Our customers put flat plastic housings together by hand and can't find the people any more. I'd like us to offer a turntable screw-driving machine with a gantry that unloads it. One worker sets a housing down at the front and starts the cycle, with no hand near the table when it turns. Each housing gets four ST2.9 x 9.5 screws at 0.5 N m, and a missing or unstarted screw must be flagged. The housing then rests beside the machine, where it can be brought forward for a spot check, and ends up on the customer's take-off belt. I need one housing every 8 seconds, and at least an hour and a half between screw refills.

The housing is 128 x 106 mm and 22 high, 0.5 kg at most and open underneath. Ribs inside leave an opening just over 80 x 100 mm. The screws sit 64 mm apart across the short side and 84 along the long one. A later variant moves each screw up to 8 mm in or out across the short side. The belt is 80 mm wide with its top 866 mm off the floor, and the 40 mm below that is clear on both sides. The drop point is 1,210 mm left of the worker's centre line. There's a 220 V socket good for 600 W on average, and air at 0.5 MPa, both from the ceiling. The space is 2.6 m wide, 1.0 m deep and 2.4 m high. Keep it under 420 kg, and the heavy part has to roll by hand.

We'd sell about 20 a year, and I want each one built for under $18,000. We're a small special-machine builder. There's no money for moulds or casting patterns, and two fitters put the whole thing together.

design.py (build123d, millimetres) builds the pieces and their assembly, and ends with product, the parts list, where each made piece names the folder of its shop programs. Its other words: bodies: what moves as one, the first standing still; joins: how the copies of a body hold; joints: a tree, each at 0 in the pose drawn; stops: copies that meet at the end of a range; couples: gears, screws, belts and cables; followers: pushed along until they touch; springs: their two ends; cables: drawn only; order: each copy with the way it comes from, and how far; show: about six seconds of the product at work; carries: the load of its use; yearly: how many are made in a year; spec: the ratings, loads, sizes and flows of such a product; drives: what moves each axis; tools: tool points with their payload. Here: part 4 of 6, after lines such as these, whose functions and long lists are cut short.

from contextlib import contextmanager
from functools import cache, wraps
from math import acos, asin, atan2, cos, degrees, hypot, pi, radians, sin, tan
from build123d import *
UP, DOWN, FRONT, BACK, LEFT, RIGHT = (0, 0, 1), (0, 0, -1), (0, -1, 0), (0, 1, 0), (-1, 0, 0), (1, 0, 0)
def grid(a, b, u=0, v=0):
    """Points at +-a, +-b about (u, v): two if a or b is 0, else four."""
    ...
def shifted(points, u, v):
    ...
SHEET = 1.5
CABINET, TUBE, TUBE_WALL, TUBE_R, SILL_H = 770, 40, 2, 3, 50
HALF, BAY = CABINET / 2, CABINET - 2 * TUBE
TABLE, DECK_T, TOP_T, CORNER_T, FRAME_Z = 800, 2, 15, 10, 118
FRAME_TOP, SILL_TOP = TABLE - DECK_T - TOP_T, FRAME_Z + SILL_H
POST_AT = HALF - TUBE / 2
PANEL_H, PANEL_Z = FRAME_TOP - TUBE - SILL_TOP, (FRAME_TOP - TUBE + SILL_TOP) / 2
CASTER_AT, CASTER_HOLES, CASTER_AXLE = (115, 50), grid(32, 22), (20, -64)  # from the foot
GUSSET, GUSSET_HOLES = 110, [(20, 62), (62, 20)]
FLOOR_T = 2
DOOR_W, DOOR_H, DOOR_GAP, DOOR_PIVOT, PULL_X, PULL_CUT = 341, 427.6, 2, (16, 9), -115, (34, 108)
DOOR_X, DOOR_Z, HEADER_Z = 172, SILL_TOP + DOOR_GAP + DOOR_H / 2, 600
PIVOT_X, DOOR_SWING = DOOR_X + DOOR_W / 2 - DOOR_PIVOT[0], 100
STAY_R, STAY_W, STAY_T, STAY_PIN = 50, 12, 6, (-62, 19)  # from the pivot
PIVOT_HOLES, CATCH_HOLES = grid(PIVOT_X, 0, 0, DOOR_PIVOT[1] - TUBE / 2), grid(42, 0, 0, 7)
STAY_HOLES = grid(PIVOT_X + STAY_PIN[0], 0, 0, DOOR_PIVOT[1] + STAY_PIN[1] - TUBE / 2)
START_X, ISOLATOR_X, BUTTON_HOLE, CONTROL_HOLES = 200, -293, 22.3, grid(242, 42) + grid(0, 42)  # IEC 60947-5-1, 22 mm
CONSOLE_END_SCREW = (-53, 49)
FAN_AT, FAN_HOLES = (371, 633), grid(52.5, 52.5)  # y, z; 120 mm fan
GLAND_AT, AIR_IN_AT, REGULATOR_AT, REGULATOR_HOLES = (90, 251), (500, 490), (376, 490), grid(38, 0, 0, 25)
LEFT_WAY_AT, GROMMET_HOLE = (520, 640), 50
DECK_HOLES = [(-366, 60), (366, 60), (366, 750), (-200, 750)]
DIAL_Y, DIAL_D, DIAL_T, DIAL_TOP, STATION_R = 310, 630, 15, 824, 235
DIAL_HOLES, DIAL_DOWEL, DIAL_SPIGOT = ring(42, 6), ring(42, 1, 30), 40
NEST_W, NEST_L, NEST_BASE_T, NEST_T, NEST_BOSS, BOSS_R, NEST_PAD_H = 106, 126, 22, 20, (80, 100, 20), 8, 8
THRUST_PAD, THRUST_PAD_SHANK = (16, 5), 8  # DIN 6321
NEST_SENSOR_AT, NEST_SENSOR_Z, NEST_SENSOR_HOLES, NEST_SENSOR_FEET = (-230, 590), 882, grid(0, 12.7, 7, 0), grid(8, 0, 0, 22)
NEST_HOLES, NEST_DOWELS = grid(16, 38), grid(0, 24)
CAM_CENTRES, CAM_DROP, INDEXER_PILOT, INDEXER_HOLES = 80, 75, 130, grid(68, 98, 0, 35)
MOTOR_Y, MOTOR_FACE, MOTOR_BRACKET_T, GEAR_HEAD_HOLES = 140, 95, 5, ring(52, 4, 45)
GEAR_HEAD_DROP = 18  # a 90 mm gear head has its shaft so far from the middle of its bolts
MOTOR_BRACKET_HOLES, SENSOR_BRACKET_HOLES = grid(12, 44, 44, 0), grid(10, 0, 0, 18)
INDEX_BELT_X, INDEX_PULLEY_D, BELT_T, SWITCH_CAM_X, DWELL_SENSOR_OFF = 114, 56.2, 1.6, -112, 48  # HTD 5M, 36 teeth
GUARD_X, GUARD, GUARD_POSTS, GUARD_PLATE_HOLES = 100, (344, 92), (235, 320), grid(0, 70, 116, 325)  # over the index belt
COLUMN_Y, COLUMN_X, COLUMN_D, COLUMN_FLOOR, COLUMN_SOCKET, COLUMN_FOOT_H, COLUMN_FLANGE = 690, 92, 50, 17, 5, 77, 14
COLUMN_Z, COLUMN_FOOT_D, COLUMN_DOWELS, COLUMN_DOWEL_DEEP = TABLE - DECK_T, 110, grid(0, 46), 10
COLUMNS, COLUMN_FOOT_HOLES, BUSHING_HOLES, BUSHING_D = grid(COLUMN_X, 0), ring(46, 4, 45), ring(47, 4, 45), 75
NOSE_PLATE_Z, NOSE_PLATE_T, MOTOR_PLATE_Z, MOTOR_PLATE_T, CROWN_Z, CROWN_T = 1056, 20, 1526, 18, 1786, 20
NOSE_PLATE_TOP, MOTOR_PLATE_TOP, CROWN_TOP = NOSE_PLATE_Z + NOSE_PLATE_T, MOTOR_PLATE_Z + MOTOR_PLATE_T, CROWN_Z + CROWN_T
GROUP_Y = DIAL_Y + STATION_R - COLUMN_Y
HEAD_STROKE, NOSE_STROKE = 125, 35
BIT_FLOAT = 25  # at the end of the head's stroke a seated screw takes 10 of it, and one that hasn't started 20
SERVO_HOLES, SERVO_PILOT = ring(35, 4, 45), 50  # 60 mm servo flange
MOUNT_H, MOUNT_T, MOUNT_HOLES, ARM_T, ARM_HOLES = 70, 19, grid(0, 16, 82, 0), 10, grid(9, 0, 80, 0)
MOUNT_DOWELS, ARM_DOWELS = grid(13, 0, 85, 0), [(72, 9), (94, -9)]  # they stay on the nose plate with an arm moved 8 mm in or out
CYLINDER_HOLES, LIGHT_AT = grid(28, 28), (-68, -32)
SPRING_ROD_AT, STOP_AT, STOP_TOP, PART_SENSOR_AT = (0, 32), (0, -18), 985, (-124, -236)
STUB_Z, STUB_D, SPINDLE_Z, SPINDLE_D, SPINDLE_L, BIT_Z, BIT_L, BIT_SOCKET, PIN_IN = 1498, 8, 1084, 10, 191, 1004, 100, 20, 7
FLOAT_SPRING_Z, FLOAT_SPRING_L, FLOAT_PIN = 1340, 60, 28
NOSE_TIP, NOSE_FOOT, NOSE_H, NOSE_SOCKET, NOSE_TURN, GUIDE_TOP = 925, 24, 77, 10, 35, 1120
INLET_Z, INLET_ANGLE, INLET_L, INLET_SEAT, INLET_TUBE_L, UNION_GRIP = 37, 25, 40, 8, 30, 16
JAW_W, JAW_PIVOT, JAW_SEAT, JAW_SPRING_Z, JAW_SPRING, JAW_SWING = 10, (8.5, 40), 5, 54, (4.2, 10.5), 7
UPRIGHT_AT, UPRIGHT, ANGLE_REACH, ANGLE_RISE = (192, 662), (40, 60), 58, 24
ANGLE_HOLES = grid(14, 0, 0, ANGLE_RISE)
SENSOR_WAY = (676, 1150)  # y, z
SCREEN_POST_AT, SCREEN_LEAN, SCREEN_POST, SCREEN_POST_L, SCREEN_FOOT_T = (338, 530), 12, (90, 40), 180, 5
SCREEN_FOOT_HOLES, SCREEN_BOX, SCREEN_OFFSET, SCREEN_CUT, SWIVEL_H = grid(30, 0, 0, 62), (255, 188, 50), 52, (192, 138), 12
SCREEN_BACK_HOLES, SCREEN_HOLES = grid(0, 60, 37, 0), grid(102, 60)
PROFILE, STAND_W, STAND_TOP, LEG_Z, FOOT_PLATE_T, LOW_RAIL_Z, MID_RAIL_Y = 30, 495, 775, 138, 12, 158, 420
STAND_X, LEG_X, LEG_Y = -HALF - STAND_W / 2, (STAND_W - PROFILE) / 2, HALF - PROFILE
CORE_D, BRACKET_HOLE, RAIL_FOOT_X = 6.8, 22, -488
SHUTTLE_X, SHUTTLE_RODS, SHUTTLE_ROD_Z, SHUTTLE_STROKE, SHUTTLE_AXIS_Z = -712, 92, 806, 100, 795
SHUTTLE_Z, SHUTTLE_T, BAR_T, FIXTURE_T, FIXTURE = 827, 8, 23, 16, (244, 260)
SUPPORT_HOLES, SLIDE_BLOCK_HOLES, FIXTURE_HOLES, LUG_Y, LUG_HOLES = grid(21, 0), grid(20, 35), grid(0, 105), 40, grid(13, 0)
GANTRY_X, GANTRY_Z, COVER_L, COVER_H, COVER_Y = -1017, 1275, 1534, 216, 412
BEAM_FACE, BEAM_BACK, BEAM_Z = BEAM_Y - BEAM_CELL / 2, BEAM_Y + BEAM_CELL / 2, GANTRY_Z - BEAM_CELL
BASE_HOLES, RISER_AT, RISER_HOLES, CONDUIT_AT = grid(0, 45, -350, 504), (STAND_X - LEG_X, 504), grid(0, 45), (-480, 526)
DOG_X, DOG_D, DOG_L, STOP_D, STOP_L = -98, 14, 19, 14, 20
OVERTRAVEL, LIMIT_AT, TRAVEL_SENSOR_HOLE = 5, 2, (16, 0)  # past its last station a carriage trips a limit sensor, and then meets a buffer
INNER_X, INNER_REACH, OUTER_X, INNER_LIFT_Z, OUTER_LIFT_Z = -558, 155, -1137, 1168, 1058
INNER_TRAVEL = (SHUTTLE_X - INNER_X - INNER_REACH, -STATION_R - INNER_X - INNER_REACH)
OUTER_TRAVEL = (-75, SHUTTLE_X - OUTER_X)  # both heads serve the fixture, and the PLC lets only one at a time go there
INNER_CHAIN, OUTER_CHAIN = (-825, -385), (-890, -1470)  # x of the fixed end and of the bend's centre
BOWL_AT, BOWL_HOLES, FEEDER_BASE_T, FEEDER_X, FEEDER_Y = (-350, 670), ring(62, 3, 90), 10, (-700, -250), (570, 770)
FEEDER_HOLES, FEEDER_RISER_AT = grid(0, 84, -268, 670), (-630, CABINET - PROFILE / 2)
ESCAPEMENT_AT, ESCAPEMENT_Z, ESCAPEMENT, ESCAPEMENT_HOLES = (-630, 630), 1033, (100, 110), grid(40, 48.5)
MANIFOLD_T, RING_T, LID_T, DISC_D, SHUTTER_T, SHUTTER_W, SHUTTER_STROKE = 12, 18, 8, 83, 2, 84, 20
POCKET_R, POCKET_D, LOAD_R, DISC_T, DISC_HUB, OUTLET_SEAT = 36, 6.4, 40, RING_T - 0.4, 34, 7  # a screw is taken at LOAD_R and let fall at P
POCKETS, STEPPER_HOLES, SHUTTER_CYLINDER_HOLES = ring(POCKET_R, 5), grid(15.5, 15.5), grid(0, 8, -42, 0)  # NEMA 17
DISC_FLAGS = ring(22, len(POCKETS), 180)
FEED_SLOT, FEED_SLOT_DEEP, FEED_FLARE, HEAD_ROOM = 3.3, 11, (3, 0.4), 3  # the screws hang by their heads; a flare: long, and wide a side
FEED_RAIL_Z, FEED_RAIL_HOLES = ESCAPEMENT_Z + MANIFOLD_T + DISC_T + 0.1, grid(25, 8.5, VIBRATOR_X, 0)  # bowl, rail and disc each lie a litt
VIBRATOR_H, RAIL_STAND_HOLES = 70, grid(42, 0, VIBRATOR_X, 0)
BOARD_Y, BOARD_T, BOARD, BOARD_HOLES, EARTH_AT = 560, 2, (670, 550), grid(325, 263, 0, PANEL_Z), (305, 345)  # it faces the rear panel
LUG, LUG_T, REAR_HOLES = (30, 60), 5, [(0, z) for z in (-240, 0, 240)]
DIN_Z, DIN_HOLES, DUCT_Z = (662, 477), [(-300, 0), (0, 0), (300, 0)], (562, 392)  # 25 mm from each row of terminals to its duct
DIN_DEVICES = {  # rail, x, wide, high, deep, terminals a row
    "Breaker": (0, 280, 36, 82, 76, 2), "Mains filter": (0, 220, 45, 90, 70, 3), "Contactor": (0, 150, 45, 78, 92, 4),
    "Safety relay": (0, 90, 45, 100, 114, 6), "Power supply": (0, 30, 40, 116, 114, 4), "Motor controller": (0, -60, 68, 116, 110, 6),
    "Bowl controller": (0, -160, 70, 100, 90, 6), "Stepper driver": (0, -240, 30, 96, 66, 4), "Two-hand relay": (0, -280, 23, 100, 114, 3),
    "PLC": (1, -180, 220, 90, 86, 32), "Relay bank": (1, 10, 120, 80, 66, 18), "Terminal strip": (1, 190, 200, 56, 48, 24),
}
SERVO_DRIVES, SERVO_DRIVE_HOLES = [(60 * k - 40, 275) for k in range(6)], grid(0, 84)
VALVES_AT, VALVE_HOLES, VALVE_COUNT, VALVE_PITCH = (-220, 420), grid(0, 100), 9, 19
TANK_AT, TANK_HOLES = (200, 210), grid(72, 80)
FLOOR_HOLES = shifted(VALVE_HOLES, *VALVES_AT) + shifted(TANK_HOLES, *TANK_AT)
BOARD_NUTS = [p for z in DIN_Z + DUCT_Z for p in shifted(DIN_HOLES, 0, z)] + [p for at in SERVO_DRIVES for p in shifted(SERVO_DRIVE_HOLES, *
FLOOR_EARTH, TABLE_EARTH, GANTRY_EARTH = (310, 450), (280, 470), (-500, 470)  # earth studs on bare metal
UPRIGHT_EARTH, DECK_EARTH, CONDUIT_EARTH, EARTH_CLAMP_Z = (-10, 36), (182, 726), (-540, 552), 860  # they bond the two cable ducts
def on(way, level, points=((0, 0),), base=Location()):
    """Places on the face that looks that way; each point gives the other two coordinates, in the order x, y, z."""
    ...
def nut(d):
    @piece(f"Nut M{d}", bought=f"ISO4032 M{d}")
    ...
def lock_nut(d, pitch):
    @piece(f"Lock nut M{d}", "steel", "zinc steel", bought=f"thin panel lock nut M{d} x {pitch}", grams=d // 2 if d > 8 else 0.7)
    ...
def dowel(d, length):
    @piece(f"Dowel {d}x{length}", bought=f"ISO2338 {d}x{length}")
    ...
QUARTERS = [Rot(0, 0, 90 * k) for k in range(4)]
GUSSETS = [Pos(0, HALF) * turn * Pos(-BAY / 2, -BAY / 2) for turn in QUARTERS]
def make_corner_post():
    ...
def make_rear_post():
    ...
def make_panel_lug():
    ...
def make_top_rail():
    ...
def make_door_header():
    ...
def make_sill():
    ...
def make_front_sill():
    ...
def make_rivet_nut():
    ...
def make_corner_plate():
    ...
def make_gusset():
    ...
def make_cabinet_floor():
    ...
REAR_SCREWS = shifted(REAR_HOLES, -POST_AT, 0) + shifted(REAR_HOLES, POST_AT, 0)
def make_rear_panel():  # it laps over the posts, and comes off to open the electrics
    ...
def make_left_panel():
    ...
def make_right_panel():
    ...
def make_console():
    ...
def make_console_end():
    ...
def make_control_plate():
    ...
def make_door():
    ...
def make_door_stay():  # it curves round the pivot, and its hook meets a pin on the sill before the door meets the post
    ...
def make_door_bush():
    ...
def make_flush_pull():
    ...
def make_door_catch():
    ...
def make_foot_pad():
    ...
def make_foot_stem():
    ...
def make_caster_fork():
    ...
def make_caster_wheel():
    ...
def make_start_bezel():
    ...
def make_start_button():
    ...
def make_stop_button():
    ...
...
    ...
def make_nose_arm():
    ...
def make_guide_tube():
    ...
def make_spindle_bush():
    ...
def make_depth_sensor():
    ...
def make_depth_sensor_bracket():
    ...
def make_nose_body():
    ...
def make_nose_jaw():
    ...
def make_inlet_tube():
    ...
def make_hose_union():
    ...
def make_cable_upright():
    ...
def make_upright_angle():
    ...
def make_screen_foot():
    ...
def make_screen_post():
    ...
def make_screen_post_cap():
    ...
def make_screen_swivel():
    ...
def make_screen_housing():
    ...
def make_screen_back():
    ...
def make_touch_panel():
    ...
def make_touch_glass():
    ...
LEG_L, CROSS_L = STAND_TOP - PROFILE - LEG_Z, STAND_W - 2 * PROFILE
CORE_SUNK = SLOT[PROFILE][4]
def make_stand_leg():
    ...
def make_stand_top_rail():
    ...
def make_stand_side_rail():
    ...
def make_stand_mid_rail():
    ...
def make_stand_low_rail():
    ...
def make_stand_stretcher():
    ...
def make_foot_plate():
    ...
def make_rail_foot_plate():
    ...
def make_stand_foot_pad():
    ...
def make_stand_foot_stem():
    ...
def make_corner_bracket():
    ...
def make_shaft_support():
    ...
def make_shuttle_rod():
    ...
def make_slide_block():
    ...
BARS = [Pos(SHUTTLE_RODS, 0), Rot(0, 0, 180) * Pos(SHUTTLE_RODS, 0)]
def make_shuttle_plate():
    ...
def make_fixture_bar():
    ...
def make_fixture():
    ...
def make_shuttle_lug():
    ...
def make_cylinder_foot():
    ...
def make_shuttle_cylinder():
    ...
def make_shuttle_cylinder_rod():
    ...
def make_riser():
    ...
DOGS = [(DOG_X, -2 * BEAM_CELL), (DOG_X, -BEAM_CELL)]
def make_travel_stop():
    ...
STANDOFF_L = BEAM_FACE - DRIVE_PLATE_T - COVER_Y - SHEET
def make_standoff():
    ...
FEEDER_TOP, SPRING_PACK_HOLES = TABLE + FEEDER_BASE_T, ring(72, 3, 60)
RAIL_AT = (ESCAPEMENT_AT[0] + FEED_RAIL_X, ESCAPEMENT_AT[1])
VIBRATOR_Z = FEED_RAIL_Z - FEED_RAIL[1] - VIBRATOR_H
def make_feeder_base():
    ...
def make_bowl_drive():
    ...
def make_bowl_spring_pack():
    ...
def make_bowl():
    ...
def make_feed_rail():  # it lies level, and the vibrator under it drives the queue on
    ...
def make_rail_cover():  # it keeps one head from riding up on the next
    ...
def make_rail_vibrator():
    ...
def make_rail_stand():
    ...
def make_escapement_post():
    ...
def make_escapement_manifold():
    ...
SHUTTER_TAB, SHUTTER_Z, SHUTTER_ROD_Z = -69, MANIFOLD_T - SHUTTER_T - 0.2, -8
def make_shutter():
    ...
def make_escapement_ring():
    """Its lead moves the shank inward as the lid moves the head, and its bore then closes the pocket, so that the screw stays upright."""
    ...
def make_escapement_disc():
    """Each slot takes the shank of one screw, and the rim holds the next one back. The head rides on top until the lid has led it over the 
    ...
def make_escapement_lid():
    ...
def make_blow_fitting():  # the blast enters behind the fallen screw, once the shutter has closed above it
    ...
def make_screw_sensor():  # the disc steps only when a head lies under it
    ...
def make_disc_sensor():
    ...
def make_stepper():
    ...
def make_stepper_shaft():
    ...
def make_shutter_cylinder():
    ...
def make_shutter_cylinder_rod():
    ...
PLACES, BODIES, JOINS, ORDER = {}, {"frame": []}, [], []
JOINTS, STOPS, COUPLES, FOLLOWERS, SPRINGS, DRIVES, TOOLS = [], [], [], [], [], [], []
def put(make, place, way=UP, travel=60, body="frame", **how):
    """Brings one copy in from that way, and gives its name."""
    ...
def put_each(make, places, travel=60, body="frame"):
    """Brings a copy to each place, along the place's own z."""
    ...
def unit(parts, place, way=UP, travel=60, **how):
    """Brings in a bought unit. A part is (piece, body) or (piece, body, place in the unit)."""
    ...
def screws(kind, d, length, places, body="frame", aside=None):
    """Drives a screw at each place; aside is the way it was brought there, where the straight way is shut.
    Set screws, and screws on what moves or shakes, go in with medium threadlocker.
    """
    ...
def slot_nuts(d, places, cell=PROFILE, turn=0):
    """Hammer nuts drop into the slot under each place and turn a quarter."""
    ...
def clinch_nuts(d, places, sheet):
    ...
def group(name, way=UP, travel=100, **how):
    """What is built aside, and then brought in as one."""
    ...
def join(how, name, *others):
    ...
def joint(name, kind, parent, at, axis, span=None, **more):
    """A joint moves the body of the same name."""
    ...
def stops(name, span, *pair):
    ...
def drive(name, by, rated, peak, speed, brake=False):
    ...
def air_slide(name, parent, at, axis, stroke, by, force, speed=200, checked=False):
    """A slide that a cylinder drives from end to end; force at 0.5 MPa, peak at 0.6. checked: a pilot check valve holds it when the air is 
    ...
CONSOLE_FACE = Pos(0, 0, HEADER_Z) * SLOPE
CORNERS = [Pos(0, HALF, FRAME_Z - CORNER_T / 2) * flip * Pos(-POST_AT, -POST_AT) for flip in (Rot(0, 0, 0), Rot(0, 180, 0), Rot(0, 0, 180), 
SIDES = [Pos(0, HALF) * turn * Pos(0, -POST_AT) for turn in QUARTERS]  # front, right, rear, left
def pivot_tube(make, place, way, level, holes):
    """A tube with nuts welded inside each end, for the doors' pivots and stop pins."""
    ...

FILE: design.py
def weld_cabinet():
    """MIG on the frame, TIG stitches on the sheet; powder coated as one."""
    posts, plates, sills, rails = [], [], [], []
    for k, (corner, side) in enumerate(zip(CORNERS, SIDES)):
        posts.append(put(make_corner_post if k < 2 else make_rear_post, Pos(corner.position.X, corner.position.Y, FRAME_Z)))
        low = side * Pos(0, 0, FRAME_Z + SILL_H / 2)
        sills.append(put(make_sill, low, -side.y_axis.direction) if k else pivot_tube(make_front_sill, low, DOWN, SILL_H / 2 - TUBE_WALL, STAY_HOLES + PIVOT_HOLES))
        rails.append(put(make_top_rail, side * Pos(0, 0, FRAME_TOP - TUBE / 2)))
    for k, corner in enumerate(CORNERS):
        join("weld", posts[k], sills[k], sills[k - 1], rails[k], rails[k - 1])
        plates.append(join("weld", put(make_corner_plate, corner, DOWN), posts[k], sills[k], sills[k - 1]))
    clinch_nuts(5, on(DOWN, FRAME_Z, FLOOR_HOLES), join("weld", put(make_cabinet_floor, Pos(0, 0, FRAME_Z), UP, 700), *plates))
    for k, at in enumerate(GUSSETS):
        join("weld", put(make_gusset, Pos(0, 0, FRAME_TOP) * at), rails[k], rails[k - 1])
    join("weld", pivot_tube(make_door_header, SIDES[0] * Pos(0, 0, HEADER_Z + TUBE / 2), UP, TUBE_WALL - TUBE / 2, PIVOT_HOLES), *posts[:2])
    for x, z in BOARD_HOLES:
        at = Pos(x, BOARD_Y - BOARD_T - LUG_T / 2, z) * Rot(0 if z > PANEL_Z else 180, 0, 0 if x > 0 else 180)
        join("weld", put(make_panel_lug, at, LEFT if x > 0 else RIGHT), (rails if z > PANEL_Z else sills)[1 if x > 0 else 3])
    for k, make in ((1, make_right_panel), (3, make_left_panel)):
        join("weld", put(make, SIDES[k] * Pos(0, -TUBE / 2, PANEL_Z), -SIDES[k].y_axis.direction), posts[k], posts[(k + 1) % 4])
    with group("console", FRONT):
        console = join("weld", put(make_console, Pos(0, 0, HEADER_Z)), rails[0])
        clinch_nuts(3, on(DOWN, -SHEET, CONTROL_HOLES, CONSOLE_FACE), console)
        for s in (-1, 1):
            at = Pos(s * (BAY + SHEET) / 2, 0, HEADER_Z)
            clinch_nuts(5, on((-s, 0, 0), -s * SHEET / 2, [CONSOLE_END_SCREW], at), join("weld", put(make_console_end, at, (s, 0, 0)), console))


def fit_cabinet():
    under = FRAME_Z - CORNER_T
    for corner in CORNERS:
        foot, caster = corner.position, (corner * Pos(*CASTER_AT)).position
        with group(f"foot {len(PLACES.get('Foot pad', [])) + 1}", DOWN):
            unit([(make_foot_pad, "frame"), (make_foot_stem, "frame")], Pos(foot.X, foot.Y))
            put(nut(16), Pos(foot.X, foot.Y, under - 14.8))
        at = Pos(caster.X, caster.Y, under)
        unit([(make_caster_fork, "frame"), (make_caster_wheel, "frame", Pos(0, *CASTER_AXLE))], at, DOWN)
        screws("Button", 6, 12, on(DOWN, -3, CASTER_HOLES, at))
    sill = SIDES[0] * Pos(0, 0, SILL_TOP)
    join("press", "Front sill-1", *put_each(make_rivet_nut, on(UP, 0, CATCH_HOLES, sill)))
    catch = put(make_door_catch, sill)
    screws("Button", 4, 12, on(UP, 2, CATCH_HOLES, sill))

    # Operator's controls
    put(make_control_plate, CONSOLE_FACE, CONSOLE_FACE.z_axis.direction)
    screws("Button", 3, 6, on(UP, SHEET, CONTROL_HOLES, CONSOLE_FACE))
    for s in (-1, 1):
        screws("Button", 5, 10, on((s, 0, 0), s * (BAY / 2 + SHEET), [CONSOLE_END_SCREW], Pos(0, 0, HEADER_Z)))
    out, start = CONSOLE_FACE.z_axis.direction, (make_start_bezel, make_start_button)
    for x, level, parts in ((ISOLATOR_X, 0, (make_isolator_plate, make_isolator_knob)), (-START_X, SHEET, start), (0, SHEET, (make_stop_button,)), (START_X, SHEET, start)):
        unit([(make, "frame") for make in parts], CONSOLE_FACE * Pos(x, 0, level), out)
        put(make_contact_block, CONSOLE_FACE * Pos(x, 0, -SHEET), path=[list(out * -15), [0, 220, 0]])

    # Walls and floor
    fan, gland, air_in = on(RIGHT, HALF, [FAN_AT, GLAND_AT, AIR_IN_AT])
    put_each(make_fan, on(LEFT, HALF - SHEET, [FAN_AT]))
    put_each(make_fan_guard, [fan])
    screws("Button", 4, 12, on(UP, 1.6, FAN_HOLES, fan))
    put_each(make_cable_gland, [gland, air_in])
    put_each(lock_nut(16, 1.5), on(LEFT, HALF - SHEET, [GLAND_AT, AIR_IN_AT]))
    unit([(make, "frame") for make in (make_regulator, make_regulator_ring, make_shut_off_valve, make_filter_bowl)], Pos(HALF + 45, *REGULATOR_AT), RIGHT)
    screws("Button", 4, 8, on(RIGHT, HALF + 2, shifted(REGULATOR_HOLES, *REGULATOR_AT)))
    put_each(nut(4), on(LEFT, HALF - SHEET, shifted(REGULATOR_HOLES, *REGULATOR_AT)))
    join("snap", *put_each(make_grommet, on(LEFT, -HALF, [LEFT_WAY_AT])), "Left panel-1")
    floor = FRAME_Z + FLOOR_T
    put_each(make_earth_stud, on(UP, floor, [FLOOR_EARTH]))
    put_each(nut(6), on(DOWN, FRAME_Z, [FLOOR_EARTH]))
    put(make_valve_manifold, Pos(*VALVES_AT, floor))
    screws("Button", 5, 10, on(UP, floor + 5, shifted(VALVE_HOLES, *VALVES_AT)))
    unit([(make, "frame") for make in (make_air_tank, make_relief_valve, make_drain_cock)], Pos(*TANK_AT, floor + 75))
    screws("Button", 5, 10, on(UP, floor + 3, shifted(TANK_HOLES, *TANK_AT)))

    # Electrical panel
    facing = lambda x, z: Pos(x, BOARD_Y, z) * QUARTERS[2]
    with group("electrical panel", BACK, 260):
        clinch_nuts(4, on(FRONT, BOARD_Y - BOARD_T, BOARD_NUTS), put(make_electrical_panel, Pos(0, BOARD_Y)))
        put_each(make_earth_stud, on(BACK, BOARD_Y, [EARTH_AT]))
        put_each(nut(6), on(FRONT, BOARD_Y - BOARD_T, [EARTH_AT]))
        for z, row in zip(DIN_Z, DIN_ROWS):
            rail = put(make_din_rail, facing(0, z), BACK)
            screws("Button", 4, 8, on(BACK, BOARD_Y + 1, shifted(DIN_HOLES, 0, z)))
            for make in row:
                join("snap", put(make, facing(DIN_DEVICES[make.name][1], z), BACK), rail)
        for z in DUCT_Z:
            put(make_wire_duct, facing(0, z), BACK, 140)
            screws("Button", 4, 8, on(BACK, BOARD_Y + 2, shifted(DIN_HOLES, 0, z)))
        for x, z in SERVO_DRIVES:
            put(make_servo_drive, facing(x, z), BACK, 160)
            screws("Button", 4, 8, on(BACK, BOARD_Y + 3, shifted(SERVO_DRIVE_HOLES, x, z)))
    screws("Button", 6, 10, on(BACK, BOARD_Y, BOARD_HOLES))
    for k, x in enumerate((POST_AT, -POST_AT), 1):
        join("press", f"Rear post-{k}", *put_each(make_rivet_nut, on(BACK, CABINET, shifted(REAR_HOLES, x, PANEL_Z))))

    for name, s in (("left door", -1), ("right door", 1)):
        pivots = on(UP, SILL_TOP, [(s * PIVOT_X, DOOR_PIVOT[1])]) + on(DOWN, HEADER_Z, [(s * PIVOT_X, DOOR_PIVOT[1])])
        with group(name, FRONT, 130, turn={"at": pivots[0].position, "axis": (0, 0, s), "angle": 90}):
            at = Pos(s * DOOR_X, 0, DOOR_Z) * Rot(0, 90 - 90 * s, 0)
            door = put(make_door, at, body=name)
            join("snap", put(make_flush_pull, at * Pos(PULL_X, 0), FRONT, body=name), door)
            stay = join("weld", put(make_door_stay, pivots[0] * Pos(0, 0, DOOR_GAP + SHEET + STAY_T / 2) * Rot(0, 90 - 90 * s, 0), BACK, body=name), door)
            for pivot in pivots:
                put(make_door_bush, pivot, -pivot.z_axis.direction, 10)
        for pivot in pivots:
            screws("Cap", 5, 12, [pivot * Pos(0, 0, 4.5)], aside=(-50 * s, 220, 80 * pivot.z_axis.direction.Z))
        joint(name, "hinge", "frame", (s * PIVOT_X, DOOR_PIVOT[1], DOOR_Z), (0, 0, s), (0, DOOR_SWING))
        pin = pivots[0] * Pos(s * STAY_PIN[0], STAY_PIN[1])
        stops(name, (0,), door, catch)  # its magnet holds the door shut
        stops(name, (DOOR_SWING,), stay, put(make_travel_stop, pin, path=[[0, 0, 130], [0, 220, 0]]))
        screws("Button", 5, 30, [pin * Pos(0, 0, STOP_L)], aside=(0, 220, 130))


DIN_ROWS = ((make_breaker, make_mains_filter, make_contactor, make_safety_relay, make_power_supply, make_motor_controller, make_bowl_controller, make_stepper_driver,
             make_two_hand_relay), (make_terminal_strip, make_relay_bank, make_plc))


def close_cabinet():
    """The rear panel goes on last, once the field cables are landed."""
    put(make_rear_panel, Pos(0, CABINET + SHEET, PANEL_Z) * QUARTERS[2], BACK)
    screws("Button", 4, 12, on(BACK, CABINET + SHEET, shifted(REAR_SCREWS, 0, PANEL_Z)))


def fit_table():
    """Top plate, indexer with its belt and motor, dial and nests."""
    z = FRAME_TOP - CAM_DROP
    with group("table", UP, 250):
        join("press", put(make_top_plate, Pos(0, 0, FRAME_TOP)), put(make_cable_liner, Pos(*UPRIGHT_AT, FRAME_TOP), DOWN),
             *[put(make_cable_bush, Pos(*at, FRAME_TOP), DOWN) for at in (SCREEN_WAY_AT, FEEDER_WAY_AT)])
        cam_at = Pos(0, CAM_CENTRES, -CAM_DROP)
        ends = [(make, "frame", cam_at * turn) for make in (make_indexer_input_bearing, make_indexer_seal_cover) for turn in QUARTERS[::2]]
        turret, cam, *_ = unit([(make_indexer_turret, "dial"), (make_indexer_cam, "index cam", cam_at), (make_indexer_housing, "frame"),
                                (make_indexer_output_bearing, "frame"), (make_indexer_tail_bearing, "frame"), *ends], Pos(0, DIAL_Y, FRAME_TOP), DOWN)
        screws("Countersunk", 10, 30, on(UP, TABLE - DECK_T, shifted(INDEXER_HOLES, 0, DIAL_Y)))
        posts = [(y, z) for y in GUARD_POSTS]
        with group("guard plate", RIGHT):
            put(make_guard_plate, Pos(0, 0, FRAME_TOP))
            put_each(make_standoff, on(RIGHT, GUARD_X, posts))
            screws("Button", 5, 10, on(LEFT, GUARD_X - 2, posts))
        screws("Button", 5, 10, on(DOWN, FRAME_TOP - 2, GUARD_PLATE_HOLES))
        driven = put(make_cam_pulley, Pos(INDEX_BELT_X, CAM_Y, z), RIGHT, body="index cam")
        screws("Set", 5, 10, on(DOWN, z - 20, [(INDEX_BELT_X + 17, CAM_Y)]), "index cam")
        put(make_switch_cam, Pos(SWITCH_CAM_X, CAM_Y, z), LEFT, body="index cam")
        screws("Set", 5, 10, on(FRONT, CAM_Y - 20, [(SWITCH_CAM_X, z)]), "index cam")
        with group("index motor", DOWN, 160):
            put(make_motor_bracket, Pos(MOTOR_FACE, MOTOR_Y, FRAME_TOP))
            motor = unit([(make_gear_motor, "frame", Pos(0, 0, -GEAR_HEAD_DROP)), (make_gear_motor_shaft, "index motor")], Pos(MOTOR_FACE, MOTOR_Y, z), LEFT)
            screws("Cap", 6, 16, on(RIGHT, MOTOR_FACE + MOTOR_BRACKET_T, shifted(GEAR_HEAD_HOLES, MOTOR_Y, z - GEAR_HEAD_DROP)))
            driver = put(make_motor_pulley, Pos(INDEX_BELT_X, MOTOR_Y, z), RIGHT, body="index motor")
            screws("Set", 5, 10, on(DOWN, z - 17.5, [(INDEX_BELT_X + 17, MOTOR_Y)]), "index motor")
        screws("Cap", 8, 16, on(DOWN, FRAME_TOP - MOTOR_BRACKET_T, shifted(MOTOR_BRACKET_HOLES, MOTOR_FACE, MOTOR_Y)))
        belt = put(make_index_belt, Pos(INDEX_BELT_X, GUARD_Y, z), in_place="wound")  # an endless belt, slipped on with the motor slackened
        front = GUARD_X + STANDOFF_L + SHEET
        put(make_belt_guard, Pos(front, GUARD_Y, z) * QUARTERS[1], RIGHT)
        screws("Button", 5, 10, on(RIGHT, front, posts))
        y = CAM_Y + DWELL_SENSOR_OFF
        with group("dwell sensor", LEFT):
            put(make_sensor_bracket, Pos(SWITCH_CAM_X, y, FRAME_TOP))
            put_each(make_dwell_sensor, on(BACK, y - 16, [(SWITCH_CAM_X, z)]))
            put_each(lock_nut(12, 1), on(FRONT, y, [(SWITCH_CAM_X, z)]) + on(BACK, y + 2, [(SWITCH_CAM_X, z)]))
        screws("Button", 5, 10, on(DOWN, FRAME_TOP - 2, shifted(SENSOR_BRACKET_HOLES, SWITCH_CAM_X, y)))
        put_each(make_earth_stud, on(DOWN, FRAME_TOP, [TABLE_EARTH]))
        put(make_support_roller, Pos(*ROLLER_AT, DIAL_TOP - DIAL_T - THRUST_PAD[1]), DOWN)
        put_each(lock_nut(20, 1.5), on(DOWN, FRAME_TOP, [ROLLER_AT]))
    screws("Countersunk", 10, 25, [at for g in GUSSETS for at in on(UP, TABLE - DECK_T, GUSSET_HOLES, g)])
    put(make_deck, Pos(0, 0, TABLE - DECK_T))
    screws("Button", 5, 10, on(UP, TABLE, DECK_HOLES))

    hub, face = Pos(0, DIAL_Y, DIAL_TOP - DIAL_T), Pos(0, DIAL_Y, DIAL_TOP)
    join("press", *put_each(dowel(6, 20), on(UP, -9, DIAL_DOWEL, hub), body="dial"), turret)
    with group("dial plate"):
        dial = put(make_dial, hub, body="dial")
        join("press", dial, *[put(make_thrust_pad, hub * station, DOWN, 20, "dial") for station in STATIONS])
    screws("Countersunk", 8, 25, on(UP, 0, DIAL_HOLES, face), "dial")
    for station in STATIONS:
        join("press", dial, *put_each(dowel(6, 45), on(UP, -DIAL_T, NEST_DOWELS, face * station), body="dial"))
        put(make_nest_base, face * station, body="dial")
        put(make_nest, face * station * Pos(0, 0, NEST_BASE_T), body="dial")
        screws("Cap", 5, 50, on(UP, NEST_BASE_T + 18, NEST_HOLES, face * station), "dial")
    eye = Pos(*NEST_SENSOR_AT, NEST_SENSOR_Z)
    with group("nest sensor"):
        put(make_nest_sensor_bracket, eye)
        put(make_nest_sensor, eye, FRONT)
        screws("Button", 3, 10, on(BACK, 7.5, NEST_SENSOR_HOLES, eye))
    screws("Button", 4, 12, on(UP, TABLE + 2, TABLE_TAPS[4]))

    joint("dial", "hinge", "frame", hub.position, UP)
    joint("index cam", "hinge", "frame", (0, CAM_Y, z), RIGHT)
    joint("index motor", "hinge", "frame", (MOTOR_FACE, MOTOR_Y, z), RIGHT)
    COUPLES.append({"follows": "index cam", "drive": "dial", "ratio": 4, "between": [cam, turret], "unit": True})
    COUPLES.append({"follows": "index motor", "drive": "index cam", "between": [driver, driven], "belt": belt})
    drive("dial", motor, 50, 68, 108, brake=True)  # 17 N m x 4; 90 degrees in 270 of the cam at 54 rpm


def fit_hose_end(make_union, place, seat, body="frame"):
    """A tube pressed into its seat, and the union or tee that takes a feed hose."""
    tube = join("press", *put_each(make_inlet_tube, [place], 15, body), seat)
    union, = put_each(make_union, [place * Pos(0, 0, INLET_TUBE_L)], 20, body)
    join("press", union, tube)


def fit_nose(k, place):
    """One blow-feed nose on its arm: guide tube, body, inlet and two sprung jaws."""
    nose = Pos(place.position.X, place.position.Y, NOSE_TIP) * Rot(0, 0, NOSE_TURN)
    with group(f"nose {k}", UP, 220):
        put(make_nose_arm, place * Pos(0, 0, NOSE_PLATE_TOP), body="bit advance")
        tube = put(make_guide_tube, place * Pos(0, 0, GUIDE_Z), UP, 110, "bit advance")
        screws("Set", 5, 6, on(FRONT, -14, [(0, NOSE_PLATE_TOP + ARM_T / 2)], place), "bit advance")
        join("press", put(make_spindle_bush, place * Pos(0, 0, GUIDE_TOP), body="bit advance"), tube)
        put(make_depth_sensor_bracket, place * Pos(0, 0, ARM_TOP), body="bit advance")
        screws("Cap", 3, 10, on(UP, ARM_TOP + 2, DEPTH_SENSOR_HOLES, place), "bit advance")
        eye = [(0, ARM_TOP + DEPTH_SENSOR_H)]
        put_each(make_depth_sensor, on(RIGHT, SPINDLE_D / 2 + SENSOR_GAP, eye, place), 30, "bit advance")
        put_each(lock_nut(5, 0.5), on(RIGHT, DEPTH_BRACKET_X + 2, eye, place) + on(LEFT, DEPTH_BRACKET_X, eye, place), 20, "bit advance")
        body = put(make_nose_body, nose, DOWN, body="bit advance")
        screws("Set", 4, 6, on(RIGHT, 14, [(0, NOSE_H - NOSE_SOCKET / 2)], nose), "bit advance")
        fit_hose_end(make_hose_union, nose * INLET * Pos(0, 0, -INLET_SEAT), body, "bit advance")
        for side, s in (("a", 1), ("b", -1)):
            name, at = f"jaw {k}{side}", nose * Rot(0, 0, 90 - 90 * s)
            seats = [on(BACK, y, [(0, JAW_SPRING_Z)], at)[0] for y in JAW_SPRING]
            spring, = put_each(make_jaw_spring, seats[:1], 20, "bit advance")
            jaw = put(make_nose_jaw, at, at.y_axis.direction, 20, name)
            pin, = on(RIGHT, -11, [(s * JAW_PIVOT[0], JAW_PIVOT[1])], nose)
            join("press", *put_each(dowel(3, 24), [pin], 30, "bit advance"), body)
            joint(name, "hinge", "bit advance", (at * Pos(0, *JAW_PIVOT)).position, at.x_axis.direction, (0, JAW_SWING))
            stops(name, (0, JAW_SWING), jaw, body)
            SPRINGS.append({"copy": spring, "from": ["bit advance", seats[0].position], "to": [name, seats[1].position]})
            FOLLOWERS.append({"joint": name, "between": [jaw, f"Bit-{k}"], "toward": -1})
    screws("Cap", 6, 25, on(UP, ARM_TOP, ARM_HOLES, place), "bit advance")

def fit_spindle(k, place, plate):
    """Servo, coupling, stub in two bearings, sprung jointed shaft, spindle and bit."""
    turning, floating = f"spindle {k}", f"bit float {k}"
    level = lambda z: place * Pos(0, 0, z)
    outward = FRONT if place.position.Y < COLUMN_Y + GROUP_Y else BACK
    pin = lambda z, length, body: put(dowel(3, length), on(BACK, -length / 2, [(0, z)], place)[0], outward, 25, body)
    bearing = lambda n: unit([(make_bearing_outer_ring, "head"), (make_bearing_inner_ring, turning)], level(MOTOR_PLATE_Z + n * BEARING_W))
    with group(f"stub {k}", DOWN):
        stub, lower = put(make_drive_stub, level(STUB_Z), body=turning), bearing(0)
        put(make_bearing_spacer, level(MOTOR_PLATE_Z + BEARING_W), body=turning)
        put(make_outer_bearing_spacer, level(MOTOR_PLATE_Z + BEARING_W), body="head")
        for outer, inner in (lower, bearing(2)):
            join("press", outer, plate)
            join("press", inner, stub)
        put(make_e_clip, level(STUB_Z + STUB_GROOVE[0]), -place.x_axis.direction, 12, turning)
    screws("Button", 4, 8, on(DOWN, MOTOR_PLATE_Z, [KEEPER_AT], place), "head")  # its head keeps the lower bearing in
    coupling = put(make_coupling, level(MOTOR_PLATE_TOP + 14), body=turning)
    join("press", plate, *put_each(dowel(6, 20), on(UP, MOTOR_PLATE_TOP - 12, MOUNT_DOWELS, place), 30, "head"))
    put(make_motor_mount, level(MOTOR_PLATE_TOP), UP, 220, "head")
    screws("Cap", 6, 35, on(UP, MOTOR_PLATE_TOP + MOUNT_T, MOUNT_HOLES, place), "head")
    servo = unit([(make_spindle_servo, "head"), (make_spindle_servo_shaft, turning)], level(MOTOR_PLATE_TOP + MOUNT_H), UP, 170)
    screws("Cap", 5, 20, on(UP, MOTOR_PLATE_TOP + MOUNT_H + 8, SERVO_HOLES, place), "head")
    join("clamp", coupling, stub, servo[1])
    sleeve = put(make_jointed_shaft_sleeve, level(STUB_Z), DOWN, body=turning)
    join("press", pin(STUB_Z + PIN_IN, 20, turning), stub, sleeve)
    spring = put(make_bit_spring, level(FLOAT_SPRING_Z), DOWN, body=turning)
    spline = put(make_jointed_shaft_spline, level(SPINDLE_Z + SPINDLE_L), DOWN, 80, floating)
    keeper = join("press", pin(FLOAT_SPRING_Z + FLOAT_SPRING_L + FLOAT_PIN, 16, turning), sleeve)
    put(make_spindle, level(SPINDLE_Z), DOWN, body=floating)
    screws("Set", 5, 6, on(RIGHT, SPINDLE_FLAT[1] + 6, [(0, SPINDLE_Z + SPINDLE_L - PIN_IN)], place), floating)
    put(make_bit, level(BIT_Z), DOWN, body=floating)
    screws("Set", 3, 3, on(RIGHT, 4.5, [(0, SPINDLE_Z + BIT_SOCKET / 2)], place), floating)
    joint(turning, "hinge", "head", level(MOTOR_PLATE_Z).position, DOWN)
    drive(turning, servo, 0.64, 1.9, 18000)
    joint(floating, "slide", turning, level(FLOAT_SPRING_Z + FLOAT_SPRING_L).position, UP, (0, BIT_FLOAT))
    stops(floating, (0, BIT_FLOAT), spline, keeper)
    SPRINGS.append({"copy": spring, "from": [turning, level(FLOAT_SPRING_Z + FLOAT_SPRING_L).position], "to": [floating, level(FLOAT_SPRING_Z).position]})


TOWER = Pos(0, COLUMN_Y)


def fit_tower():
    """One cylinder lowers both plates. The nose plate lands on its stop, and the rest of the stroke pushes the bits through the jaws."""
    level = lambda z, at=(0, 0): TOWER * Pos(*at, z)
    join("press", "Top plate-1", *put_each(dowel(6, 20), on(UP, COLUMN_Z - 12, TOWER_DOWELS)))
    for k, at in enumerate(COLUMNS, 1):
        with group(f"column {k}"):
            put(make_column_foot, level(COLUMN_Z, at))
            put(make_column, level(COLUMN_Z + COLUMN_FLOOR, at), UP, 80)
            screws("Countersunk", 12, 35, on(DOWN, COLUMN_Z, [at], TOWER))
    screws("Cap", 8, 25, on(UP, COLUMN_Z + COLUMN_FLANGE, TOWER_HOLES))
    screws("Set", 8, 30, [level(TABLE + 15, STOP_AT)])
    post = put(make_stop_post, level(TABLE, STOP_AT))

    def bushings(z, body):
        for at in COLUMNS:
            put(make_ball_bushing, level(z, at), UP, 110, body)
            screws("Cap", 8, 20, on(UP, 5, BUSHING_HOLES, level(z, at)), body)

    FOLLOWERS.append({"joint": "bit advance", "between": ["Shock absorber-1", post], "toward": -1})
    with group("driving head", UP, 900):
        plate = put(make_nose_plate, level(NOSE_PLATE_Z), body="bit advance")
        bushings(NOSE_PLATE_TOP, "bit advance")
        join("press", put(make_rod_bush, level(NOSE_PLATE_Z, SPRING_ROD_AT), body="bit advance"), plate)
        put(make_shock_absorber, level(STOP_TOP + NOSE_STROKE, STOP_AT), UP, 80, "bit advance")
        put(lock_nut(14, 1.5), level(NOSE_PLATE_TOP, STOP_AT), body="bit advance")
        put(make_part_sensor, level(NOSE_PLATE_TOP, PART_SENSOR_AT), body="bit advance")
        for k, place in enumerate(SPINDLE_PLACES, 1):
            join("press", plate, *put_each(dowel(4, 20), on(UP, NOSE_PLATE_TOP - 12, ARM_DOWELS, TOWER * place), 30, "bit advance"))
            fit_nose(k, TOWER * place)
        spring = put(make_return_spring, level(NOSE_PLATE_TOP, SPRING_ROD_AT), body="bit advance")
        with group("motor slide", UP, 500):
            motor_plate = put(make_motor_plate, level(MOTOR_PLATE_Z), body="head")
            bushings(MOTOR_PLATE_TOP, "head")
            put(make_spring_rod, level(NOSE_PLATE_Z, SPRING_ROD_AT), DOWN, body="head")
            screws("Cap", 8, 25, [level(MOTOR_PLATE_TOP - 8.5, SPRING_ROD_AT)], "head")
            put(make_floating_joint, level(MOTOR_PLATE_TOP), body="head")
            for k, place in enumerate(SPINDLE_PLACES, 1):
                fit_spindle(k, TOWER * place, motor_plate)
        cap = put(make_rod_cap, level(NOSE_PLATE_Z, SPRING_ROD_AT), DOWN, body="head")
        screws("Cap", 8, 20, on(DOWN, NOSE_PLATE_Z - 6, [SPRING_ROD_AT], TOWER), "head")
    with group("crown", UP, 260):
        put(make_crown_plate, level(CROWN_Z))
        barrel, rod, nose, top = unit([(make_head_cylinder_barrel, "frame"), (make_head_cylinder_rod, "head"), (make_head_cylinder_nose, "frame"),
                                       (make_head_cylinder_cap, "frame")], level(CROWN_TOP), UP, 260)
        screws("Cap", 8, 35, on(UP, CROWN_TOP + 196, CYLINDER_HOLES, TOWER))
        screws("Cap", 8, 55, on(DOWN, CROWN_Z + 8.5, CYLINDER_HOLES, TOWER))
        unit([(make, "frame") for make in (make_stack_light_base, make_green_lens, make_amber_lens, make_red_lens, make_stack_light_cap)], level(CROWN_TOP, LIGHT_AT))
    screws("Cap", 12, 35, on(UP, CROWN_TOP, COLUMNS, TOWER))
    joint("head", "slide", "frame", level(MOTOR_PLATE_Z).position, DOWN, (0, HEAD_STROKE))
    stops("head", (0,), rod, top)
    stops("head", (HEAD_STROKE,), rod, nose)
    drive("head", (barrel, rod), 1400, 1680, 200, brake=True)  # the rod side of 63 mm at 0.5 and 0.6 MPa; its brake is a pilot check valve
    joint("bit advance", "slide", "head", level(NOSE_PLATE_Z, SPRING_ROD_AT).position, UP, (0, HEAD_STROKE - NOSE_STROKE))
    stops("bit advance", (0,), plate, cap)
    SPRINGS.append({"copy": spring, "from": ["bit advance", level(NOSE_PLATE_TOP, SPRING_ROD_AT).position], "to": ["head", level(MOTOR_PLATE_Z, SPRING_ROD_AT).position]})

    x, y = UPRIGHT_AT
    angles = [Pos(x + UPRIGHT[0] / 2, y, TABLE), Pos(x - UPRIGHT[0] / 2, y, CROWN_TOP + 2) * Rot(0, 180, 0)]
    with group("cable upright", RIGHT):
        upright = put(make_cable_upright, Pos(x, y, TABLE))
        put_each(make_earth_stud, on(BACK, UPRIGHT[1] / 2, [UPRIGHT_EARTH], Pos(x, y, TABLE)))
        put(nut(6), on(FRONT, UPRIGHT[1] / 2 - TUBE_WALL, [UPRIGHT_EARTH], Pos(x, y, TABLE))[0], path=[[0, -10, 0], [0, 0, -60]])
        for at in angles:
            put(make_upright_angle, at, at.x_axis.direction)
            screws("Button", 4, 8, on(RIGHT, 2, ANGLE_HOLES, at))
            for seat in on(LEFT, -TUBE_WALL, ANGLE_HOLES, at):
                put(nut(4), seat, path=[list(seat.z_axis.direction * 8), list(at.z_axis.direction * -60)])
        join("press", upright, put(make_cable_liner, Pos(x, y, CROWN_TOP) * Rot(180, 0, 0)), put(make_sensor_bush, on(RIGHT, x - UPRIGHT[0] / 2, [SENSOR_WAY])[0], LEFT))
    screws("Cap", 5, 16, on(UP, TABLE + 2, TABLE_TAPS[5]) + on(UP, CROWN_TOP + 2, CROWN_ANGLE_HOLES, TOWER))


SCREEN_ROOT = Pos(*SCREEN_POST_AT, TABLE + SCREEN_FOOT_T) * Rot(-SCREEN_LEAN, 0, 0)
SCREEN_NECK = SCREEN_ROOT * Pos(0, 0, SCREEN_POST_L + SCREEN_FOOT_T)


def fit_screen():
    wide, high, deep = SCREEN_BOX
    at, up, back = SCREEN_NECK * Pos(SCREEN_OFFSET, -deep / 2, SWIVEL_H + high / 2), SCREEN_ROOT.z_axis.direction, SCREEN_ROOT.y_axis.direction
    with group("screen post"):
        foot = put(make_screen_foot, Pos(*SCREEN_POST_AT, TABLE))
        post = put(make_screen_post, SCREEN_ROOT)
        join("weld", post, foot, put(make_screen_post_cap, SCREEN_ROOT * Pos(0, 0, SCREEN_POST_L), up))  # MIG
    screws("Cap", 6, 16, on(UP, TABLE + SCREEN_FOOT_T, shifted(SCREEN_FOOT_HOLES, *SCREEN_POST_AT)))
    put(make_screen_swivel, SCREEN_NECK, up)
    put(make_screen_housing, at, up)
    put(lock_nut(20, 1.5), SCREEN_NECK * Pos(0, 0, SWIVEL_H + SHEET), path=[list(up * 12), list(back * 60)])
    join("glue", *unit([(make_touch_panel, "frame"), (make_touch_glass, "frame")], at, -back))
    screws("Button", 3, 6, on(BACK, SHEET, SCREEN_HOLES, at))
    with group("screen back", back):
        clinch_nuts(3, on(RIGHT, 2 * SHEET - wide / 2, SCREEN_BACK_HOLES, at) + on(LEFT, wide / 2 - 2 * SHEET, SCREEN_BACK_HOLES, at), put(make_screen_back, at))
    for way, x in ((LEFT, -wide / 2), (RIGHT, wide / 2)):
        screws("Button", 3, 6, on(way, x, SCREEN_BACK_HOLES, at))


def fit_corner_bracket(at, way):
    seats = [on(face, 0, [(0, BRACKET_HOLE)], at)[0] for face in (UP, BACK)]
    slot_nuts(6, seats, turn=90)
    put(make_corner_bracket, at, way)
    for seat in seats:
        screws("Button", 6, 10, [seat * Pos(0, 0, 4)], aside=seat.z_axis.direction * 40)


def fit_stand():
    rail_z, sunk = STAND_TOP - PROFILE / 2, STAND_W / 2 - CORE_SUNK
    with group("side stand", LEFT):
        for s in (-1, 1):
            x, outward = STAND_X + s * LEG_X, (s, 0, 0)
            with group("stand right" if s > 0 else "stand left", outward):
                put(make_stand_stretcher, Pos(x, HALF, LOW_RAIL_Z + PROFILE / 2) * Rot(0, 0, 90))
                for y in (HALF - LEG_Y, HALF + LEG_Y):
                    put(make_stand_leg, Plane((x, y, LEG_Z + LEG_L / 2), UP, (0, s, 0)).location, outward)
                put(make_stand_side_rail, Plane((x, HALF, rail_z), BACK, outward).location)
                for e, z, turn in ((-1, LOW_RAIL_Z + 1.5 * PROFILE, Rot(0, 0, 0)), (1, LOW_RAIL_Z + 1.5 * PROFILE, Rot(0, 0, 180)),
                                   (-1, STAND_TOP - PROFILE, Rot(0, 180, 0)), (1, STAND_TOP - PROFILE, Rot(180, 0, 0))):
                    fit_corner_bracket(Pos(x, HALF + e * (LEG_Y - PROFILE), z) * turn, outward)
            if s < 0:
                for y in (HALF - LEG_Y, HALF + LEG_Y):
                    put(make_stand_low_rail, Pos(STAND_X, y, LOW_RAIL_Z) * Rot(90, 0, 0), RIGHT)
                put(make_stand_mid_rail, Pos(STAND_X, MID_RAIL_Y, rail_z), RIGHT)
            cores = grid(PROFILE / 2, 0, HALF - LEG_Y, LOW_RAIL_Z) + grid(PROFILE / 2, 0, HALF + LEG_Y, LOW_RAIL_Z) + [(MID_RAIL_Y, rail_z)]
            screws("Cap", 8, 35, on(outward, STAND_X + s * sunk, cores))
        for e in (-1, 1):
            fit_corner_bracket(Pos(STAND_X - CROSS_L / 2, HALF + e * (LEG_Y - PROFILE / 2), LOW_RAIL_Z + PROFILE / 2) * QUARTERS[3], (0, e, 0))
        for y in (PROFILE / 2, CABINET - PROFILE / 2):
            put(make_stand_top_rail, Pos(STAND_X, y, rail_z))
            screws("Cap", 8, 35, on(UP, STAND_TOP - CORE_SUNK, grid(LEG_X, 0, STAND_X, y)))
        for y in (HALF - LEG_Y, HALF + LEG_Y):
            leg, rail, holes = Pos(STAND_X - LEG_X, y, LEG_Z), Pos(RAIL_FOOT_X, y, LOW_RAIL_Z - PROFILE / 2), grid(0, PROFILE / 2)
            put(make_foot_plate, leg, DOWN)
            screws("Cap", 8, 16, on(DOWN, 8 - FOOT_PLATE_T, holes, leg))
            slot_nuts(6, on(DOWN, 0, holes, rail))
            put(make_rail_foot_plate, rail, DOWN)
            screws("Cap", 6, 12, on(DOWN, 6.5 - FOOT_PLATE_T, holes, rail))
            for at in (leg, rail):
                with group(f"stand foot {len(PLACES.get('Stand foot pad', [])) + 1}", DOWN, 60):
                    unit([(make_stand_foot_pad, "frame"), (make_stand_foot_stem, "frame")], Pos(at.position.X, y))
                    put(nut(12), at * Pos(0, 0, -FOOT_PLATE_T - 10.8))


def fit_shuttle():
    at, root = Pos(SHUTTLE_X, DIAL_Y, SHUTTLE_Z), Pos(SHUTTLE_X, PROFILE / 2, STAND_TOP)
    feet = [root] + [Pos(SHUTTLE_X + s * SHUTTLE_RODS, y, STAND_TOP) for s in (1, -1) for y in (PROFILE / 2, MID_RAIL_Y)]
    seats = [seat for foot in feet for seat in on(UP, 0, SUPPORT_HOLES, foot)]
    slot_nuts(6, seats)
    for k, bar in enumerate(BARS):
        x = (at * bar).position.X
        with group(f"shuttle rod {k + 1}"):
            rod, = put_each(make_shuttle_rod, on(BACK, PROFILE / 2 - 10, [(x, SHUTTLE_ROD_Z)]))
            slide = put(make_slide_block, Pos(x, DIAL_Y, SHUTTLE_ROD_Z), BACK, 200, "shuttle")
            for foot, way in zip(feet[1 + 2 * k:], (FRONT, BACK)):
                join("clamp", put(make_shaft_support, foot, way), rod)
    with group("shuttle cylinder"):
        put(make_cylinder_foot, root)
        cylinder = unit([(make_shuttle_cylinder, "frame"), (make_shuttle_cylinder_rod, "shuttle")], root * Pos(0, 10, SHUTTLE_AXIS_Z - STAND_TOP), BACK)
        put_each(nut(8), on(BACK, LUG_Y - 7 - 6.8, [(0, SHUTTLE_AXIS_Z - SHUTTLE_Z)], at), body="shuttle")
        put(make_shuttle_lug, at * Pos(0, LUG_Y), BACK, body="shuttle")
    screws("Cap", 6, 16, [seat * Pos(0, 0, 10) for seat in seats])
    put(make_shuttle_plate, at, body="shuttle")
    screws("Countersunk", 5, 16, on(UP, SHUTTLE_T, shifted(LUG_HOLES, 0, LUG_Y), at), "shuttle")
    top = SHUTTLE_T + BAR_T
    for bar in BARS:
        put(make_fixture_bar, at * bar * Pos(0, 0, SHUTTLE_T), body="shuttle")
        screws("Cap", 6, 35, on(UP, top - 6.5, SLIDE_BLOCK_HOLES, at * bar), "shuttle")
    put(make_fixture, at * Pos(0, 0, top), body="shuttle")
    screws("Cap", 5, 20, [seat for bar in BARS for seat in on(UP, top + FIXTURE_T - 5.5, FIXTURE_HOLES, at * bar)], "shuttle")
    air_slide("shuttle", "frame", (SHUTTLE_X, DIAL_Y, SHUTTLE_ROD_Z), FRONT, SHUTTLE_STROKE, cylinder, 118)


OUTLETS = [Pos(*ESCAPEMENT_AT, ESCAPEMENT_Z) * Plane((x, y, OUTLET_SEAT), (x, y, 0), DOWN).location for x, y in POCKETS[1:]]
LID_SENSORS = [Pos(*ESCAPEMENT_AT, ESCAPEMENT_Z + MANIFOLD_T + RING_T) * at for at in (Pos(LOAD_R, 0, HEAD_ROOM), Pos(*DISC_FLAGS[0]))]  # screw, disc


def fit_feeder():
    """Bowl, vibrated rail and escapement. Four steps of the disc load four pockets, and the shutter lets their screws fall into the hoses."""
    at, rail = Pos(*ESCAPEMENT_AT, ESCAPEMENT_Z), Pos(*RAIL_AT, FEED_RAIL_Z)
    riser = Pos(*FEEDER_RISER_AT, TABLE) * Rot(0, 0, 90)
    slot_nuts(6, on(UP, STAND_TOP - TABLE, RISER_HOLES, riser), turn=90)
    put(make_riser, riser)
    with group("feeder", BACK, 260):
        put(make_feeder_base, Pos(0, 0, TABLE))
        bowl = Pos(*BOWL_AT, FEEDER_TOP)
        unit([(make_bowl_drive, "frame"), (make_bowl_spring_pack, "frame")], bowl)
        screws("Cap", 6, 20, on(UP, 98, SPRING_PACK_HOLES, bowl))
        put(make_bowl, bowl)
        screws("Cap", 8, 25, on(UP, FEEDER_TOP + 192, [BOWL_AT]))
        screws("Countersunk", 6, 20, on(DOWN, TABLE, shifted(BOWL_HOLES, *BOWL_AT)))
        posts = shifted(ESCAPEMENT_HOLES, *ESCAPEMENT_AT)
        put_each(make_escapement_post, on(UP, FEEDER_TOP, posts))
        screws("Countersunk", 4, 20, on(DOWN, TABLE, posts))
        with group("escapement"):
            manifold = put(make_escapement_manifold, at)
            for place in OUTLETS:
                fit_hose_end(make_blow_fitting, place, manifold)
            stepper = unit([(make_stepper, "frame"), (make_stepper_shaft, "escapement")], at, DOWN)
            screws("Cap", 3, 10, on(UP, SHUTTER_Z - 3.5, STEPPER_HOLES, at))
            cylinder = unit([(make_shutter_cylinder, "frame"), (make_shutter_cylinder_rod, "shutter")], at, DOWN)
            screws("Cap", 3, 25, on(DOWN, -16, SHUTTER_CYLINDER_HOLES, at))
            put(make_shutter, at, UP, 80, "shutter")
            screws("Button", 3, 8, on(LEFT, SHUTTER_TAB - SHUTTER_T, [(0, SHUTTER_ROD_Z)], at), "shutter")
        put(make_escapement_ring, at * Pos(0, 0, MANIFOLD_T))
        put(make_escapement_disc, at * Pos(0, 0, MANIFOLD_T), body="escapement")
        screws("Set", 4, 8, on(RIGHT, 10, [(0, MANIFOLD_T + DISC_HUB - 5)], at), "escapement")
        stands = shifted(RAIL_STAND_HOLES, *RAIL_AT)
        put_each(make_rail_stand, on(UP, FEEDER_TOP, stands))
        screws("Countersunk", 6, 20, on(DOWN, TABLE, stands))
        put(make_rail_vibrator, Pos(*RAIL_AT, VIBRATOR_Z), FRONT)
        screws("Cap", 6, 25, on(UP, VIBRATOR_Z + 14, stands))
        put(make_feed_rail, rail)
        screws("Cap", 4, 25, on(UP, 0, FEED_RAIL_HOLES[::2], rail))
        put(make_rail_cover, rail)
        screws("Cap", 4, 30, on(UP, HEAD_ROOM + 2, FEED_RAIL_HOLES[1::2], rail))
        put(make_escapement_lid, at * Pos(0, 0, MANIFOLD_T + RING_T))
        top = MANIFOLD_T + RING_T + LID_T
        screws("Cap", 4, 50, on(UP, top, ESCAPEMENT_HOLES, at))
        for make, eye in zip((make_screw_sensor, make_disc_sensor), LID_SENSORS):
            put(make, eye)
            put(lock_nut(5, 0.5), Pos(eye.position.X, eye.position.Y, ESCAPEMENT_Z + top))
    screws("Cap", 6, 16, on(UP, FEEDER_TOP - 6.5, FEEDER_HOLES))
    screws("Cap", 6, 35, on(UP, FEEDER_BASE_T - 6.5, RISER_HOLES, riser))
    joint("escapement", "hinge", "frame", at.position, UP)
    drive("escapement", stepper, 0.3, 0.4, 720)
    air_slide("shutter", "frame", (at * Pos(0, 0, SHUTTER_Z)).position, LEFT, SHUTTER_STROKE, cylinder, 25)


BEAM_FRONT = Pos(GANTRY_X, BEAM_FACE, GANTRY_Z)
CARRIAGES = (("inner", INNER_X, INNER_TRAVEL, INNER_CHAIN), ("outer", OUTER_X, OUTER_TRAVEL, OUTER_CHAIN))


def on_beam(x, z, s):
    """A place over one of the beam's front slots, with its own x to the right or to the left."""
    return on(FRONT, BEAM_FACE, [(x, GANTRY_Z + z)])[0] * Rot(0, 0, 90 - 90 * s)


TRAVEL_SENSORS = [on_beam(x + dog_x + at, dog_z, s) for (_, x, span, _), (dog_x, dog_z) in zip(CARRIAGES, DOGS)
                  for at, s in ((span[0] - DOG_D / 2 - LIMIT_AT, 1), (0, -1), (span[1] + DOG_D / 2 + LIMIT_AT, -1))]  # limit, home, limit
